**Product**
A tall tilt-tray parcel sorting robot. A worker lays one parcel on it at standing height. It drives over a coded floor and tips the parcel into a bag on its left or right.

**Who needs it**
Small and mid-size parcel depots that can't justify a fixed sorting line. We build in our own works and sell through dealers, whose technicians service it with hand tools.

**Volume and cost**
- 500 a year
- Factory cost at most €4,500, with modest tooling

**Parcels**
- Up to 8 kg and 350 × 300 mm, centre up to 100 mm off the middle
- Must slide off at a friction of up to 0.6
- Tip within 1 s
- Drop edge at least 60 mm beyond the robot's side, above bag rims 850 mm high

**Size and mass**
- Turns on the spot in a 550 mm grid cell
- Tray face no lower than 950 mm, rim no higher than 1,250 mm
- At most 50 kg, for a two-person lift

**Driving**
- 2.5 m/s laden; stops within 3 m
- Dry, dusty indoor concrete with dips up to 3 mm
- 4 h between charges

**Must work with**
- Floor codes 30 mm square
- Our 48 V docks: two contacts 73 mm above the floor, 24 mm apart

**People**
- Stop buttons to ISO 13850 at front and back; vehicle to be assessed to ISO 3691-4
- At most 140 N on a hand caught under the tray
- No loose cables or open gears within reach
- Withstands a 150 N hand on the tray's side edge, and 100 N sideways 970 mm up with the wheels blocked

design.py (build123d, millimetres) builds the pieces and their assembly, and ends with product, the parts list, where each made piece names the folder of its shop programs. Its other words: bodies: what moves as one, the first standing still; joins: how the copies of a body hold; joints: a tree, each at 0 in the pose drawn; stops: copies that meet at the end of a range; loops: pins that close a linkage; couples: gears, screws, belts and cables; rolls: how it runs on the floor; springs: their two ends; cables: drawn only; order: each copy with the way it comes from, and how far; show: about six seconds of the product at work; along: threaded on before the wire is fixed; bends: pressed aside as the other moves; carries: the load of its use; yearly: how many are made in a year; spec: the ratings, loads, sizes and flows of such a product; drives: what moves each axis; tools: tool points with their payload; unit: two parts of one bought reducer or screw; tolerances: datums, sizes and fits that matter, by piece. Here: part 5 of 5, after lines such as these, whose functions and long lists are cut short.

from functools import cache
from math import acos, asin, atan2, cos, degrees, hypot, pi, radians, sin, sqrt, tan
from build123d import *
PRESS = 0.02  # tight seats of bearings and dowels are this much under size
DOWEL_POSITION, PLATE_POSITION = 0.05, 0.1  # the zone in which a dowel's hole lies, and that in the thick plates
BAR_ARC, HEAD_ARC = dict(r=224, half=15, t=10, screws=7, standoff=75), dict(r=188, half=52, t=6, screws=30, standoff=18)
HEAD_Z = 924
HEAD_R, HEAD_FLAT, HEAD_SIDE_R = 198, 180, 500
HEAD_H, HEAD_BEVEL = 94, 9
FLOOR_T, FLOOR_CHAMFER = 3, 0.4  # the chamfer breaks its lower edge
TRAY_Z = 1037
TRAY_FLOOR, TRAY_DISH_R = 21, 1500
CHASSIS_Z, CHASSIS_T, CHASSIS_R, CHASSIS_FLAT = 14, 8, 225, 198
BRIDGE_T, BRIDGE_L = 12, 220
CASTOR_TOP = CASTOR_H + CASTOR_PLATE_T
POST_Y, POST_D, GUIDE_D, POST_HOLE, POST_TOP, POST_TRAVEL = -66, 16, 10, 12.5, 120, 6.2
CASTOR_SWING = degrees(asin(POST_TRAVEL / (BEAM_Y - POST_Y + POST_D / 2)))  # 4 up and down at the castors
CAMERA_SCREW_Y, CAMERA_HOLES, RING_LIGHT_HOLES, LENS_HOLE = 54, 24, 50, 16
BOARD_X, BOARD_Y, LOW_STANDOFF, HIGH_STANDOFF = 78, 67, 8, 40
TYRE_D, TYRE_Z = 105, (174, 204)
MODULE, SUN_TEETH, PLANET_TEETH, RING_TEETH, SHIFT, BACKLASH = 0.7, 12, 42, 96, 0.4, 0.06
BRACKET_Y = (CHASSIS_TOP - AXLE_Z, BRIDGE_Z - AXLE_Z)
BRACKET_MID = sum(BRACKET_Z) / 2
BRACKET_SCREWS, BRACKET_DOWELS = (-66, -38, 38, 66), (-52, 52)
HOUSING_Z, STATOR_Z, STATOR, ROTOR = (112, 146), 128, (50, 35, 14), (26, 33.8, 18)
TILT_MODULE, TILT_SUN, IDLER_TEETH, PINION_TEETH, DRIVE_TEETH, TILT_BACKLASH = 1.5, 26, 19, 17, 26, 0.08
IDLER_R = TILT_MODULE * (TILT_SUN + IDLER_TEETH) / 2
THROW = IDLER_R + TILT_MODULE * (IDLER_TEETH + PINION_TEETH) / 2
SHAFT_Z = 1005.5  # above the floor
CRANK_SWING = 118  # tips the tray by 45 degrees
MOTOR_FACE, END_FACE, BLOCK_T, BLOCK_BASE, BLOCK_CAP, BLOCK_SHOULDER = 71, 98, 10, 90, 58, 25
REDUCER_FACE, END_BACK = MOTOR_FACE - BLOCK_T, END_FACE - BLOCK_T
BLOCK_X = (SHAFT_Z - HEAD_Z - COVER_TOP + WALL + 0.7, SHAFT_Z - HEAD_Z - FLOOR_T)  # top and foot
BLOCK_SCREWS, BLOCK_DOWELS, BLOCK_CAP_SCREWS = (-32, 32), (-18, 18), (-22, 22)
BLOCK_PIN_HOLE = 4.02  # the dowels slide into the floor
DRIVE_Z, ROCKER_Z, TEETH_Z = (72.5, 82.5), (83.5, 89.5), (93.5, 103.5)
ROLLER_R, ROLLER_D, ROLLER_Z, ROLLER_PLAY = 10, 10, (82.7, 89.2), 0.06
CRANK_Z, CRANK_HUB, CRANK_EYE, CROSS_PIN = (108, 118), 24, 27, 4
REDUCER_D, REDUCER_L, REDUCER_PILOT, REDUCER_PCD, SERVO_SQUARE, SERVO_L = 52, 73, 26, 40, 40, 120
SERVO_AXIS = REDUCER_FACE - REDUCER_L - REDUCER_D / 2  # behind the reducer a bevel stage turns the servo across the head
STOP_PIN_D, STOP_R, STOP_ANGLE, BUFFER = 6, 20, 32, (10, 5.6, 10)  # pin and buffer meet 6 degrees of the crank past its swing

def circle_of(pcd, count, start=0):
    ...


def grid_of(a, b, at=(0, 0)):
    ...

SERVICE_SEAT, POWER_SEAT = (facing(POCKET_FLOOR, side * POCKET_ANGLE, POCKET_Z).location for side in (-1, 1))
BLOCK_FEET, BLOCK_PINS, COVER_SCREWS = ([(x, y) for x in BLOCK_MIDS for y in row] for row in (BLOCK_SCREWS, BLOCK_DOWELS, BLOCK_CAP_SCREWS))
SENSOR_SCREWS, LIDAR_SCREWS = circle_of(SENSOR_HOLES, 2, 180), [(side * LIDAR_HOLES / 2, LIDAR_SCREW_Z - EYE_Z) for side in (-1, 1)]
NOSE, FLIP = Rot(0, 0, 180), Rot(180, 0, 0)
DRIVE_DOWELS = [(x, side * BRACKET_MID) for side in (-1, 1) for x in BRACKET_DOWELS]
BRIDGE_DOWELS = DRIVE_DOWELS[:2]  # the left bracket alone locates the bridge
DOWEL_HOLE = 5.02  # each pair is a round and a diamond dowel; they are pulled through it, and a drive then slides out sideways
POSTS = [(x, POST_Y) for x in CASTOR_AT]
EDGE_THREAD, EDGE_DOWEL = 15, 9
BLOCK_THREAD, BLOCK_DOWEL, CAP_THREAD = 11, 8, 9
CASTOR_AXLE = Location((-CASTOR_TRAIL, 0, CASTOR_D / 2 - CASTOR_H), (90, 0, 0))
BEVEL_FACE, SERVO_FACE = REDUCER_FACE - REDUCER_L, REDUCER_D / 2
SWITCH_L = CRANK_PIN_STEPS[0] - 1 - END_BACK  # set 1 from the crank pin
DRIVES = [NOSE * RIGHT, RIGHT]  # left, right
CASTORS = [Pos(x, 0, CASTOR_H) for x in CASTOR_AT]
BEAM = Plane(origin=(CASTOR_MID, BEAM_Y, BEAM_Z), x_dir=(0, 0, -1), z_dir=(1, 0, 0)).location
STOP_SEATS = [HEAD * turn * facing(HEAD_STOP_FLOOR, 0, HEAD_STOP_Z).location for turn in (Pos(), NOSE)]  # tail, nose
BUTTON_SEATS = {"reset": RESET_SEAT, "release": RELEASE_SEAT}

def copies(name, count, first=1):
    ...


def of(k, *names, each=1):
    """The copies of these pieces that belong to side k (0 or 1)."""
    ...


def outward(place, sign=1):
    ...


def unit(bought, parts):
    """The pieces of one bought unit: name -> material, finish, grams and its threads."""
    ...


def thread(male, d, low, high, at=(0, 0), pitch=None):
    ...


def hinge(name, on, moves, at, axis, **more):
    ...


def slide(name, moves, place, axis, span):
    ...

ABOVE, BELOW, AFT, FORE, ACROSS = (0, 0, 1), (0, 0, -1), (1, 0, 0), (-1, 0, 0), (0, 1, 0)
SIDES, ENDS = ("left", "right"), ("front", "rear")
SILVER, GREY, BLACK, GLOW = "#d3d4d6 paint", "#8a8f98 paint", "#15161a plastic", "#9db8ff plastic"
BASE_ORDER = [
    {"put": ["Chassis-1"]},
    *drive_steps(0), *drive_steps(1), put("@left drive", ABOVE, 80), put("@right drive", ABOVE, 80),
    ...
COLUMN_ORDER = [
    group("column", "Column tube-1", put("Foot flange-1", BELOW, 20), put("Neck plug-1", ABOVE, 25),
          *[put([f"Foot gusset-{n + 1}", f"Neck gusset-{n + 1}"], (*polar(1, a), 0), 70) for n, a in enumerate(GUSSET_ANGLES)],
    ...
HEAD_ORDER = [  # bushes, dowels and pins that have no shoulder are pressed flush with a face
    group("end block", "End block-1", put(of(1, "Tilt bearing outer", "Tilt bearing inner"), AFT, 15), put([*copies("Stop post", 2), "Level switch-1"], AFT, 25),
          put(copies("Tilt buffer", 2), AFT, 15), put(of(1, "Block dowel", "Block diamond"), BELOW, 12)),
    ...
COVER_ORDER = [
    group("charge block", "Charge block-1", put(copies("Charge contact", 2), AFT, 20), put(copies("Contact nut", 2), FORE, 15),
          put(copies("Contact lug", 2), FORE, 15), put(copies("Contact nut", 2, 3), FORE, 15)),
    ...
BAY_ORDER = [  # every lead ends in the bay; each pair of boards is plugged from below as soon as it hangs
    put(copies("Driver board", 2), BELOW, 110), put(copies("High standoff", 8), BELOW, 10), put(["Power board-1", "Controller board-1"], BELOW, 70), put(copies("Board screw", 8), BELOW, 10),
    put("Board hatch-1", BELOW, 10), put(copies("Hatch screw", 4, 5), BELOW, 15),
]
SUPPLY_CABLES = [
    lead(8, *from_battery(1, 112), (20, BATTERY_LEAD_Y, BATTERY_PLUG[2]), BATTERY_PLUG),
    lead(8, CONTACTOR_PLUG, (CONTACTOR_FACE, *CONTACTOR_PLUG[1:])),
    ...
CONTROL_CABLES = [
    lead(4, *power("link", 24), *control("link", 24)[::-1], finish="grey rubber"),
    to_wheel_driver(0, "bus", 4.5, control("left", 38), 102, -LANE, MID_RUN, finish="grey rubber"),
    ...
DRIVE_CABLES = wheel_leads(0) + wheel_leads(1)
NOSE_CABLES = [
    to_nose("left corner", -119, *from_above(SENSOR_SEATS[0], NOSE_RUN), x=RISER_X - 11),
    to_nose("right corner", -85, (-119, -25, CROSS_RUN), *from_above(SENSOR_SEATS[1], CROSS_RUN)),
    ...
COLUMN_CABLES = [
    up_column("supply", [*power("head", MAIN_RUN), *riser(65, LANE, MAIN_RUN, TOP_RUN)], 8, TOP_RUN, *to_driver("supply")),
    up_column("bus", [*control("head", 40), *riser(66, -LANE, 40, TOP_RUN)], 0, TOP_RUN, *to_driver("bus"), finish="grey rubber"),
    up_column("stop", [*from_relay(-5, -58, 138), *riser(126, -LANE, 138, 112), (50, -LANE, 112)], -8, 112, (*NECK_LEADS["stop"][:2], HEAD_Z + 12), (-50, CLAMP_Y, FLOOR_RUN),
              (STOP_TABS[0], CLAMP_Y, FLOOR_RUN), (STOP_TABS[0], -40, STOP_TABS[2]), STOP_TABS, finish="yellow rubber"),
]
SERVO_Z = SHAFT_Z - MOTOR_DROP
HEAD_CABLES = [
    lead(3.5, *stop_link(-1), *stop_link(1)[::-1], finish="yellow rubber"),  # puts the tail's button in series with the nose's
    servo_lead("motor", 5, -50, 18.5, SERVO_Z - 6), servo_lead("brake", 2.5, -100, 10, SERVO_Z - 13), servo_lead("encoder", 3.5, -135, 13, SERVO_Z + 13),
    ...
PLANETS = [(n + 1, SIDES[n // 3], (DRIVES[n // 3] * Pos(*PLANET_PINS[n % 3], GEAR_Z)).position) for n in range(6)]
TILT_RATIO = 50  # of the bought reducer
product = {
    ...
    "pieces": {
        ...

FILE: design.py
        **{k: v for name, d, length in (("Sun dowel", 4, 16), ("Cross pin", CROSS_PIN, CRANK_HUB), ("Stop pin", STOP_PIN_D, 28), ("Stop post", STOP_PIN_D, 20)) for k, v in unit(
            f"hardened dowel pin {d} m6 x {length}, steel, ISO 8734", {name: ("hardened steel, 60 HRC", "steel", round(0.0062 * d * d * length, 1))}).items()},
        **unit("hardened pull dowel 5 m6 x 16 with an M3 thread, DIN 7979 D", {"Drive dowel": ("hardened steel, 60 HRC", "steel", 2.2)}),
        **unit("hardened and ground diamond dowel pin, shank 5 m6 x 8, head 4.97 x 8, with an M2 thread", {"Drive diamond": ("hardened steel, 60 HRC", "steel", 2)}),
        **unit("hardened and ground diamond dowel pin, shank 4 m6 x 7, head 3.97 x 3", {"Block diamond": ("hardened steel, 60 HRC", "steel", 0.9)}),
        **unit("wave spring washer for bearing 626, 18.6 x 15.3 x 0.25, 25 N", {"Wave washer": ("spring steel", "steel", 0.17)}),
        **unit("sealed ball bearing 6810-2RS, 50 x 65 x 7", {"Wheel bearing outer": ("bearing steel", "steel", 31), "Wheel bearing inner": ("bearing steel", "steel", 21)}),
        **unit("frameless torque motor 50 x 14, bore 26, 0.42 N m, 48 V", {
            "Motor stator": ("laminated silicon steel", "steel", 69), "Motor windings": ("copper, potted", "copper", 45), "Motor rotor": ("steel ring with neodymium magnets", "nickel", 49)}),
        **unit("spring-applied brake 0.5 N m, 24 V, bore 6, 46 x 25", {
            "Brake body": ("mild steel S235", "zinc steel", 148), "Brake armature": ("mild steel S235", "steel", 29), "Brake disc": ("steel hub, disc with linings", "black plastic", 13)}),
        **unit("modular shaft encoder 4096 counts with commutation tracks, bore 6, 5 V", {"Encoder body": ("pa6", "black plastic", 12), "Encoder wheel": ("PC", "grey plastic", 1.5)}),
        **unit("rotary shaft seal 12 x 22 x 7, type A, nbr", {"Shaft seal": ("rubber", "black rubber", 4)}),
        **unit("shaft circlip DIN 471 50 x 2, groove 47 x 2.15", {"Wheel circlip": ("spring steel", "blackened steel", 10)}),

        **unit("shaft circlip DIN 471 12 x 1, groove 11.5 x 1.1", {"Idler circlip": ("spring steel", "blackened steel", 0.5)}),
        **unit("slotted spring pin ISO 8752 5 x 28, heavy duty, 17.54 kN", {"Beam pin": ("spring steel", "blackened steel", 2.6)}),
        **unit("parallel key DIN6885 A 2 x 2 x 8, steel C45", {"Brake key": ("steel C45", "steel", 0.24)}),
        **unit("parallel key DIN6885 A 4 x 4 x 14, steel C45", {"Drive key": ("steel C45", "steel", 1.7)}),
        **unit("wrapped composite bush 6 x 8 x 8", {"Planet bush": ("steel strip with bronze and PTFE lining", "bronze", 1.3)}),
        **unit("wrapped composite bush 12 x 14 x 8", {"Idler bush": ("steel strip with bronze and PTFE lining", "bronze", 2.5)}),
        **unit("wrapped composite bush 12 x 14 x 15", {"Sun bush": ("steel strip with bronze and PTFE lining", "bronze", 4.6)}),
        **unit("flanged plain bush 10 x 12 x 10, flange 18, plastic", {"Guide bush": ("filled pa6 with solid lubricant", "dark grey plastic", 1)}),
        **unit("flanged composite bush 15 x 17 x 12, flange 23", {"Crank bush": ("steel strip with bronze and PTFE lining", "bronze", 5.9)}),
        **unit("shoulder screw 6 x 12, M5, ISO 7379, 12.9", {"Planet screw": ("alloy steel 12.9", "blackened steel", 6.3, thread(True, 5, -2.5, -9.5))}),
        **unit("large washer M6 x 30", {"Post washer": ("steel", "zinc steel", 7.9)}), **unit("large washer ISO 7093 M5 x 15", {"Leg washer": ("steel", "zinc steel", 1.5)}),
        **{k: v for name, length in (("Low standoff", LOW_STANDOFF), ("High standoff", HIGH_STANDOFF), ("Bar standoff", BAR_ARC["standoff"])) for k, v in unit(
            f"male-female hexagon standoff M3 x {length} + 6, brass", {name: ("brass", "brass", round(0.22 * length, 1), thread(True, 3, 0, -6), thread(False, 3, length, length - 7))}).items()},
        **unit("AGV swivel castor, top plate 60 x 60, 50 x 20 polyurethane wheel on two ball bearings, 50 kg at 10 km/h", {
            "Castor top": ("zinc steel", "zinc steel", 86), "Castor fork": ("zinc steel", "zinc steel", 96), "Castor wheel": ("polyurethane on an aluminium hub", "grey plastic", 52)}),
        **unit("rubber buffer 15 x 10 with a PTFE face, M4 stud 10 mm", {"Rest buffer": ("rubber", "black rubber", 4, thread(True, 4, -0.5, -10))}),
        **unit("lithium-ion battery pack 48 V 13 Ah with protection board and thermistor, XT60 socket", {"Battery": ("cells in a hard case", "#2b4a8a plastic", 3800)}),
        **unit("self-adhesive EPDM foam pad 30 x 25 x 6", {"Battery pad": ("foam", "black rubber", 0.6)}),
        **unit("self-adhesive PVC edge strip for 1.5 mm sheet, U section 6 x 3.1, 160 long", {"Edge strip": ("PVC", "black plastic", 2.2)}),
        **unit("self-adhesive flat cable clamp, 36 wide, nylon", {"Cable clamp": ("pa6", "white plastic", 2.3)}),
        **unit("two-channel safety relay 24 V with instant and delayed contacts and a monitored manual reset, 18 x 125 x 86, for a 35 mm rail", {"Safety relay": ("pa6", "yellow plastic", 160)}),
        **unit("top-hat rail EN 60715 35 x 7.5, cut to 31", {"Relay rail": ("zinc steel", "zinc steel", 10)}), **unit("end clip for a 35 mm rail", {"Rail stop": ("pa6", "grey plastic", 7)}),
        **unit("sealed DC contactor 50 A at 80 V with blow-out magnets and a mirror contact, coil 24 V 3 W", {"Motor contactor": ("pa6", "black plastic", 140)}),
        **unit("wirewound resistor 15 ohm 25 W in an aluminium case", {"Brake resistor": ("aluminium", "aluminium", 14)}),
        **unit("bimetal thermal switch in a metal case, opens at 100 C, 24 V 5 A, 20 x 7.5 x 3.8", {"Thermal switch": ("steel", "nickel", 2)}),
        **unit("solid-state obstacle lidar, 90 degree fan, 4 m, 24 V 3 W, RS-485, three fields chosen by four inputs, and a self-testing output", {
            "Obstacle lidar": ("aluminium", "black anodised aluminium", 120, *[thread(False, 4, 0, 7, p) for p in LIDAR_SCREWS])}),
        **unit("infrared range sensor 5 V", {"Range sensor": ("abs", "black plastic", 6)}),
        **unit("code reading camera, global shutter, M12 lens, 5 V", {"Floor camera": ("aluminium", "black anodised aluminium", 45, *[thread(False, 3, 0, 6, p) for p in grid_of(CAMERA_HOLES, CAMERA_HOLES)])}),
        **unit("LED ring light 62 mm, 24 V 2 W", {"Ring light": ("aluminium", "white plastic", 28)}),
        **unit("conductive rubber antistatic strap", {"Antistatic strap": ("rubber", "black rubber", 3)}),
        **unit("self-adhesive LED tape, blue, 24 V 1 W", {"Bar tape": ("flexible board in silicone", "white plastic", 2)}),
        **unit("self-adhesive LED tape, blue, 12 V 3 W", {"Head tape": ("flexible board in silicone", "white plastic", 4)}),
        **unit("split push-in rubber cable bush for an 8 mm hole, bore 5", {"Lead grommet": ("rubber", "black rubber", 0.3)}),
        **unit("crimp ring lug for M4, 1.5 mm2", {"Contact lug": ("copper", "tin", 0.9)}),
        **unit("self-adhesive Wi-Fi antenna", {"Antenna": ("flexible board", "black plastic", 1)}),
        **unit("potted USB-C socket with lead", {"Service socket": ("pa6", "black plastic", 3)}),
        **unit("short emergency stop button for a 16 mm hole, 30 mm head, twist release, 2 NC, 24 V", {"Stop body": ("pa6", "black plastic", 10, thread(True, 16, -9.5, -0.5, pitch=1)), "Stop head": ("pa6", "red plastic", 6)}),
        **unit("fixing ring M16 x 1", {"Stop nut": ("pa6", "grey plastic", 1.5, thread(False, 16, -4, 0, pitch=1))}),
        **unit("panel push button 19 mm, latching, flush, 5 A, lit 24 V", {
            "Power body": ("stainless steel 304", "stainless steel", 22, thread(True, 19, 0, -16, pitch=1)), "Power button": ("stainless steel 304", GLOW, 3.6)}),
        **unit("panel nut M19 x 1", {"Power nut": ("brass", "nickel", 4, thread(False, 19, 0, 3, pitch=1))}),
        **{k: v for name, kind in (("Reset", "momentary"), ("Release", "latching, lit")) for k, v in unit(f"panel push button 12 mm, black, {kind}, flush, 24 V 2 A", {
            f"{name} body": ("aluminium", "black anodised aluminium", 5, thread(True, 12, 0, -10, pitch=0.75)), f"{name} button": ("aluminium", "black anodised aluminium", 0.4)}).items()},
        **unit("panel nut M12 x 0.75", {"Button nut": ("brass", "nickel", 1, thread(False, 12, 0, 2, pitch=0.75))}),
        **unit("panel socket for a 5.5 x 2.1 barrel plug, 8 mm hole, 24 V 3 A", {"Service jack": ("pa6", "black plastic", 2.5, thread(True, 8, 0, -8, pitch=0.75))}),
        **unit("panel nut M8 x 0.75", {"Jack nut": ("brass", "nickel", 0.6, thread(False, 8, 0, 2, pitch=0.75))}),
        **unit("self-adhesive miniature safety edge 7.6 x 7.6, 185 long, switches at 25 N, with an 8k2 end resistor", {"Safety edge": ("rubber", "black rubber", 8)}),
        **unit("servo gearmotor 48 V 100 W with encoder and 24 V holding brake, right-angle planetary reducer 50:1", {
            "Tilt reducer": ("steel", "steel", 950, *[thread(False, 4, REDUCER_FACE, REDUCER_FACE - 8, p) for p in circle_of(REDUCER_PCD, 4, 45)]),
            "Tilt servo": ("aluminium", "black paint", 560), "Tilt rotor": ("steel", "steel", 140), "Tilt output": ("steel", "steel", 230)}),
        **unit("inductive proximity switch M8 x 1, 2 mm range, 12 V, NPN, with lock nut", {"Level switch": ("brass", "nickel", 9, thread(True, 8, 0, SWITCH_L, pitch=1))}),
    },
    "bodies": {
        "frame": ["Chassis-1"],
        **{f"{side} wheel": of(k, "Wheel rim", "Tyre", "Ring gear", "Hub disc", "Grease plug") + of(k, "Wheel bearing outer", each=2) + of(k, "Hub screw", each=6) for k, side in enumerate(SIDES)},
        **{f"{side} rotor": of(k, "Motor shaft", "Motor rotor", "Front bearing inner", "Rear bearing inner", "Brake key", "Brake disc", "Encoder wheel") for k, side in enumerate(SIDES)},
        **{f"planet {n}": [f"Planet gear-{n}", f"Planet bush-{n}"] for n, _, _ in PLANETS},
        "castor beam": ["Castor beam-1", *copies("Castor plate", 2), *copies("Castor top", 2), *copies("Beam pin", 4), *copies("Beam screw", 4), *copies("Castor screw", 8)],
        **{f"{end} fork": of(k, "Castor fork") for k, end in enumerate(ENDS)},
        **{f"{end} castor wheel": of(k, "Castor wheel") for k, end in enumerate(ENDS)},
        "crank": ["Crank shaft-1", "Drive gear-1", "Drive key-1", "Stop pin-1", "Idler pin-1", "Idler screw-1", "Idler circlip-1", "Crank guard-1",
                  *[c for name in ("Crank", "Guard screw", "Cross pin", "Crank bush", "Tilt bearing inner") for c in copies(name, 2)]],
        "sun": ["Tilt sun-1", "Sun bush-1", "Sun rocker-1", *copies("Sun dowel", 2), *copies("Sun screw", 2)],
        "idler": ["Idler gear-1", "Idler bush-1"],
        "tray": ["Tray pinion-1", "Crank pin-1", "Tray carrier-1", "Tray bowl-1", "Tray liner-1", "Sensor pane-2", *copies("Tray leg", 2), *copies("Leg washer", 2), *copies("Leg screw", 2),
                 *copies("Tray carrier screw", 4), *copies("Tray screw", 4)],
        "tilt output": ["Tilt output-1", "Motor pinion-1", "Roller pin-1", "Rocker roller-1"],
        "tilt rotor": ["Tilt rotor-1"],
        "tail stop": ["Stop head-1"], "nose stop": ["Stop head-2"], "power button": ["Power button-1"], "reset button": ["Reset button-1"], "release button": ["Release button-1"],
    },
    # Bushes and clinch nuts are sold oversize or knurled, and are drawn as their seats size them
    # In the wheel drives, the ring of each bearing that turns under the load is pressed, and the other slides. The crank shaft floats in the end block's bearing.
    "joins": [
        *[[*of(k, a, b), how] for k in (0, 1) for a, b, how in (
            ("Front bearing inner", "Motor shaft", "press"), ("Rear bearing inner", "Motor shaft", "press"), ("Shaft seal", "Planet carrier", "press"), ("Motor stator", "Motor housing", "glue"), ("Motor rotor", "Motor shaft", "glue"),
            ("Encoder wheel", "Motor shaft", "press"), ("Tyre", "Wheel rim", "overmould"), ("Crank bush", "Crank", "press"), ("Cross pin", "Crank", "press"),
            ("Bump stop", "Castor post", "press"), ("Guide bush", "Castor pillar", "press"), ("Tilt buffer", "Stop post", "press"), ("Bar tape", "Bar carrier", "glue"), ("Head tape", "Strip carrier", "glue"))],
        *[[f"Wheel bearing outer-{n + 1}", f"Wheel rim-{n // 2 + 1}", "press"] for n in range(4)],
        *[[f"Sensor nut-{n + 1}", ("Corner bracket-1", "Corner bracket-2", "Camera bracket-1")[n // 2], "press"] for n in range(6)],
        *[[f"Lead grommet-{n + 1}", f"Motor {('housing', 'cover')[n % 2]}-{n // 2 + 1}", "press"] for n in range(4)],
        *[[f"Planet bush-{n}", f"Planet gear-{n}", "press"] for n, _, _ in PLANETS],
        *[[f"Beam pin-{n + 1}", seat, "press"] for n in range(4) for seat in ("Castor beam-1", f"Castor plate-{n // 2 + 1}")],
        *[[f"Drive {kind}-{n + 1}", f"Drive bracket-{n % 2 + 1}", "press"] for kind in ("dowel", "diamond") for n in range(3)],
        *[[nut, bracket, "press"] for nut, bracket in zip(copies("Bracket nut", 12), copies("Cover bracket", 8) + copies("Head bracket", 4))],
        *[[copy, seat, how] for many, seat, how in (
            (copies("Rail stop", 2), "Relay rail-1", "clamp"), (copies("Floor nut", 6) + copies("Floor standoff", 6) + copies("Strip standoff", 4), "Head floor-1", "press"),
            (of(0, "Block dowel", "Block diamond", "Tilt bearing outer"), "Motor block-1", "press"),
            (of(1, "Block dowel", "Block diamond", "Tilt bearing outer") + copies("Stop post", 2), "End block-1", "press"),
            (["Tilt bearing inner-1", "Stop pin-1"], "Crank shaft-1", "press"), (["Idler bush-1"], "Idler gear-1", "press"),
            (["Sun bush-1"], "Tilt sun-1", "press"), (copies("Sun dowel", 2), "Sun rocker-1", "press"), (["Roller pin-1"], "Motor pinion-1", "press"),
            (["Neck grommet-1"], "Neck plug-1", "press"), (["Motor pinion-1"], "Tilt output-1", "glue"),  # the pinion is keyed, and set with retaining compound
            # TIG fillet welds of 3, made in a jig and dressed before painting; their beads aren't drawn
            (["Foot flange-1", "Neck plug-1", *copies("Foot gusset", 4), *copies("Neck gusset", 4)], "Column tube-1", "weld"), (copies("Foot gusset", 4), "Foot flange-1", "weld"),
            # adhesive tape; the service socket is set in epoxy, the thermal switch in conducting epoxy, and the panes in sealant
            (["Thermal switch-1"], "Brake resistor-1", "glue"), (["Sensor pane-1"], "Head cover-1", "glue"), (["Sensor pane-2"], "Tray liner-1", "glue"),
            (copies("Battery pad", 2) + copies("Edge strip", 2), "Battery strap-1", "glue"), (["Cable clamp-1"], "Bridge-1", "glue"), (copies("Cable clamp", 3, 2), "Head floor-1", "glue"),
            (copies("Column strip", 4), "Column tube-1", "glue"), (copies("Light bar", 2), "Nose panel-1", "glue"), (["Antenna-1"], "Deck-1", "glue"),
            ([*copies("Head window", 2), "Service socket-1", *copies("Light strip", 2), *copies("Safety edge", 2)], "Head shell-1", "glue")) for copy in many],
    ],
    "joints": [
        *[hinge(f"{side} {part}", "frame", f"{side} {part}", (drive * Pos(0, 0, z)).position, ACROSS) for side, drive in zip(SIDES, DRIVES) for part, z in (("wheel", sum(TYRE_Z) / 2), ("rotor", STATOR_Z))],
        *[hinge(f"planet {n}", "frame", f"planet {n}", place, ACROSS) for n, _, place in PLANETS],
        hinge("castor travel", "frame", "castor beam", BEAM.position, FORE, range=[-CASTOR_SWING, CASTOR_SWING]),  # drawn at ride height, where the castors carry 220 N together
        *[hinge(f"{end} swivel", "castor beam", f"{end} fork", place.position, ABOVE) for end, place in zip(ENDS, CASTORS)],
        *[hinge(f"{end} castor wheel", f"{end} fork", f"{end} castor wheel", (place * NOSE * CASTOR_AXLE).position, ACROSS) for end, place in zip(ENDS, CASTORS)],
        hinge("tilt crank", "frame", "crank", (0, 0, SHAFT_Z), AFT, range=[-CRANK_SWING, CRANK_SWING]),
        hinge("sun", "crank", "sun", (TEETH_Z[0], 0, SHAFT_Z), AFT),
        hinge("idler", "crank", "idler", (TEETH_Z[1], 0, SHAFT_Z - IDLER_R), AFT),
        hinge("tray tilt", "crank", "tray", (0, 0, SHAFT_Z - THROW), AFT),
        hinge("tilt output", "frame", "tilt output", (REDUCER_FACE, 0, SERVO_Z), AFT),
        hinge("tilt rotor", "frame", "tilt rotor", (SERVO_AXIS, -SERVO_FACE, SERVO_Z), ACROSS),
        *[slide(name, name, seat, outward(seat, -1), [0, travel]) for name, seat, travel in (("tail stop", STOP_SEATS[0], 4), ("nose stop", STOP_SEATS[1], 4), ("power button", POWER_SEAT, 2.5))],
        *[slide(f"{name} button", f"{name} button", seat, outward(seat, -1), [0, 2]) for name, seat in BUTTON_SEATS.items()],
    ],
    "loops": [{"between": ["sun", "tilt output"], "type": "slot", "at": [sum(ROCKER_Z) / 2, 0, SERVO_Z + ROLLER_R], "axis": AFT, "along": ABOVE}],
    "stops": [
        {"joint": "castor travel", "at": -CASTOR_SWING, "between": ["Castor plate-2", "Castor post-2"]},
        {"joint": "castor travel", "at": CASTOR_SWING, "between": ["Castor plate-2", "Bump stop-2"]},
    ],
    "springs": [{"copy": f"Castor spring-{n + 1}", "from": ["castor beam", [x, y, CASTOR_TOP]], "to": ["frame", [x, y, POST_TOP]]} for n, (x, y) in enumerate(POSTS)],
    "bends": [[buffer, "Tray bowl-1"] for buffer in copies("Rest buffer", 2)],
    "couples": [
        *[{"follows": f"planet {n}", "drive": f"{side} wheel", "ratio": RING_TEETH / PLANET_TEETH, "between": [f"Planet gear-{n}", f"Ring gear-{(n + 2) // 3}"]} for n, side, _ in PLANETS],
        *[{"follows": f"{side} rotor", "drive": f"planet {3 * k + 1}", "ratio": -PLANET_TEETH / SUN_TEETH, "between": [f"Motor shaft-{k + 1}", f"Planet gear-{3 * k + 1}"]} for k, side in enumerate(SIDES)],
        {"follows": "tilt output", "drive": "tilt crank", "ratio": -1, "between": ["Motor pinion-1", "Drive gear-1"]},
        {"follows": "tilt rotor", "drive": "tilt output", "ratio": TILT_RATIO, "between": ["Tilt rotor-1", "Tilt output-1"], "unit": True},
        {"follows": "idler", "drive": "sun", "ratio": -TILT_SUN / IDLER_TEETH, "between": ["Idler gear-1", "Tilt sun-1"]},
        {"follows": "tray tilt", "drive": "idler", "ratio": -IDLER_TEETH / PINION_TEETH, "between": ["Tray pinion-1", "Idler gear-1"]},
    ],
    # Wheels: 0.42 N m (1.2 peak) x 8 x 0.95, and 3640 rpm for 2.5 m/s. Tilt: 0.32 N m x 50 x 0.88 at 3000 rpm, limited to 25 N m.
    # It speeds up at 1 m/s2 and brakes at 1.4. The castors' preload holds it level braking with 8 kg; with the parcel 100 forward it nods within their travel.
    # The tyres carry 220 N laden and 140 N empty, which asks a friction of 0.3 and 0.4, of the 0.7 that they have.
    # From 2.5 m/s it stops in 2.5 m, reaction included, and the lidar watches 4 m. It only backs at 0.2 m/s: onto its dock, or away from an obstacle.
    # The tray's whole way back runs with 2 N m at most beyond its own weight, 90 N on a hand, and it rises again if anything lies under it.
    # On the way out only the gap over the head's shoulder closes, from 30 to 20, onto a safety edge that turns the crank back at 25 N.
    #   The crank runs those last 30 degrees at 120 degrees a second, and stops within 2 mm.
    "drives": [
        *[{"joint": f"{side} wheel", "by": of(k, "Motor stator", "Motor rotor"), "rated": 3.2, "peak": 9, "speed": 2730, "brake": True} for k, side in enumerate(SIDES)],
        {"joint": "tilt crank", "by": ["Tilt servo-1", "Tilt rotor-1"], "rated": 14, "peak": 25, "speed": 360, "brake": True},
    ],
    "tools": [{"on": "Tray liner-1", "at": [0, 0, TRAY_Z + TRAY_FLOOR], "payload_kg": 8}],
    "carries": [{"on": ["Tray liner-1"], "newtons": 80}],
    "rolls": {"along": [-1, 0, 0], "wheels": [["left wheel", "Tyre-1"], ["right wheel", "Tyre-2"], ["front castor wheel", "Castor wheel-1"], ["rear castor wheel", "Castor wheel-2"]]},
    # Rails (every fuse is in a holder, behind the board hatch):
    #   48 V, 30 A fuse: from the battery's plug, which isolates it, to the power board. The charge contacts feed it through a 10 A fuse and a diode,
    #     so they are dead off the dock, and any charger wakes a flat pack.
    #   48 V motor rail, 27 A peak: behind the contactor, to the three drivers (fuses of 15, 15 and 7.5 A, XT30 plugs, 1.5 mm2).
    #     The controller precharges it through a 1 A fuse and 22 ohm. Above 58 V a chopper puts the brake resistor across it (220 W, in pulses).
    #     A chopper that sticks on draws 3.2 A or more: its 2 A fuse blows, and the thermal switch on the resistor drops contactor and precharge.
    #   24 V, 2.5 A, behind a 3 A fuse: the power board's converter, turned on by the power button; safety relay, lidar, controller, and each driver's logic by its bus cable.
    #   24 V safe rail, 0.8 A: from the safety relay's delayed contacts; contactor, precharge, and by the link and bus cables each wheel's brake and bridge enable.
    #   24 V run rail, 0.3 A: from its instant contact; the tilt's brake and bridge enable, and a stop input on each wheel's driver.
    #   24 V release line, 0.9 A: the release button takes it from the 24 V rail or, with a flat pack or a dead board, from the service jack.
    #     It opens all three brakes with no processor and blocks the bridges, so the robot can be pushed and the tray lifted by hand.
    #   12 V, 1 A on each driver: gates, head lights, level switch. 5 V, 0.2 A: encoder and parcel sensor, whose signals are brought down to 3.3 V for its processor.
    #   5 V, 2 A on the controller: camera and range sensors. 3.3 V, 0.6 A: processor, radio, flash and gyro.
    # Drives: each wheel's motor (3.8 A, 11 A peak), brake (0.3 A) and encoder, and those of the tilt servo (2.5 A, 5 A peak),
    #   reach the bridge, brake switch and counter input of their own driver by three cables: DRIVE_CABLES and HEAD_CABLES.
    # Controller's inputs: camera and lidar (RS-485), two range sensors, the battery's thermistor, the antenna, the volts of battery, motor rail and dock,
    #   the lidar's output and both of the safety relay's. Its outputs: contactor, precharge, ring light, two light bars, buzzer, CAN.
    # Head driver's inputs: level switch, parcel sensor, two safety edges, service socket. Its outputs: two light strips.
    # Plugs: on each board, sockets that take the same plug have the same volts on the same pins.
    # Stops: the two buttons alone lie in series in both channels of the safety relay. Its instant contact cuts the tilt's bridge and closes its brake at once,
    #   and is wired to each wheel's driver, which brakes by itself. The controller watches that ramp by encoders and gyro, and drops the contactor if a wheel lags behind it.
    #   After 2 s the delayed contacts cut the safe rail: the contactor opens, the bridges are blocked, and the brakes close.
    #   Only the reset button starts the relay again, through the contactor's mirror contact, so a welded contact keeps the robot stopped.
    # Obstacles: the lidar's output is a channel of its own, wired to both wheels' drivers and the controller. While it is off the drivers brake and refuse to go forward;
    #   the robot can still back away, turn on the spot and tip, and drives on when the field is clear. The drivers choose the field by their wheels' speeds,
    #   on two wires each: the robot's width by 3 m at full speed, by 0.7 m under 1 m/s, and by 0.15 m under 0.3 m/s.
    "cables": SUPPLY_CABLES + CONTROL_CABLES + DRIVE_CABLES + NOSE_CABLES + COLUMN_CABLES + HEAD_CABLES,
    "order": BASE_ORDER + COLUMN_ORDER + HEAD_ORDER + COVER_ORDER + BAY_ORDER,
    "show": [
        {"move": {"roll": 400}, "seconds": 1.2}, {"move": {"tilt crank": CRANK_SWING}, "seconds": 0.9}, {"move": {"tilt crank": 0}, "seconds": 0.8},
        {"move": {"roll": 800}, "seconds": 1.2}, {"move": {"tilt crank": -CRANK_SWING}, "seconds": 0.9}, {"move": {"tilt crank": 0}, "seconds": 0.8},
    ],
    "tolerances": {  # the holes of each pair of dowels
        name: {"features": [{"at": list(place), "d": d, "size": "H7", "position": zone} for place in places]} for name, d, zone, places in (
            ("Chassis", DOWEL_HOLE, PLATE_POSITION, [(x, y, CHASSIS_T / 2) for x, y in DRIVE_DOWELS]),
            ("Bridge", DOWEL_HOLE, PLATE_POSITION, [(x, y, BRIDGE_T / 2) for x, y in BRIDGE_DOWELS]),
            ("Head floor", BLOCK_PIN_HOLE, DOWEL_POSITION, [(x, y, FLOOR_T / 2) for x, y in BLOCK_PINS]),
            ("Drive bracket", 5 - PRESS, DOWEL_POSITION, [(x, y, BRACKET_MID) for x in BRACKET_DOWELS for y in (BRACKET_Y[0] + EDGE_DOWEL / 2, BRACKET_Y[1] - EDGE_DOWEL / 2)]),
            *[(block, 4 - PRESS, DOWEL_POSITION, [(BLOCK_X[1] - BLOCK_DOWEL / 2, y, face - BLOCK_T / 2) for y in BLOCK_DOWELS]) for block, face in (("Motor block", MOTOR_FACE), ("End block", END_FACE))],
        )
    },
    "spec": {
        "size": [470, 410, 1100], "grams": 40000, "volts": 48,  # mass and volts are estimates
        "loads": [  # for strength: a hand leaning on the tray's edge, and one pushing the head while the base is blocked
            {"on": "Tray liner-1", "newtons": 150, "way": BELOW, "at": [0, HEAD_FLAT, TRAY_Z + TRAY_FLOOR + 11]},
            {"on": "Head shell-1", "newtons": 100, "way": ACROSS, "at": [0, -HEAD_FLAT, HEAD_Z + HEAD_H / 2]},
        ],
    },
}
for name in ("Wheel circlip", "Idler circlip", "Wave washer"):
    product["pieces"][name]["flexible"] = True
for name in ("Side screw", "Panel screw", "Hub screw", "Grease plug"):  # seen from outside
    product["pieces"][name]["finish"] = "zinc steel"
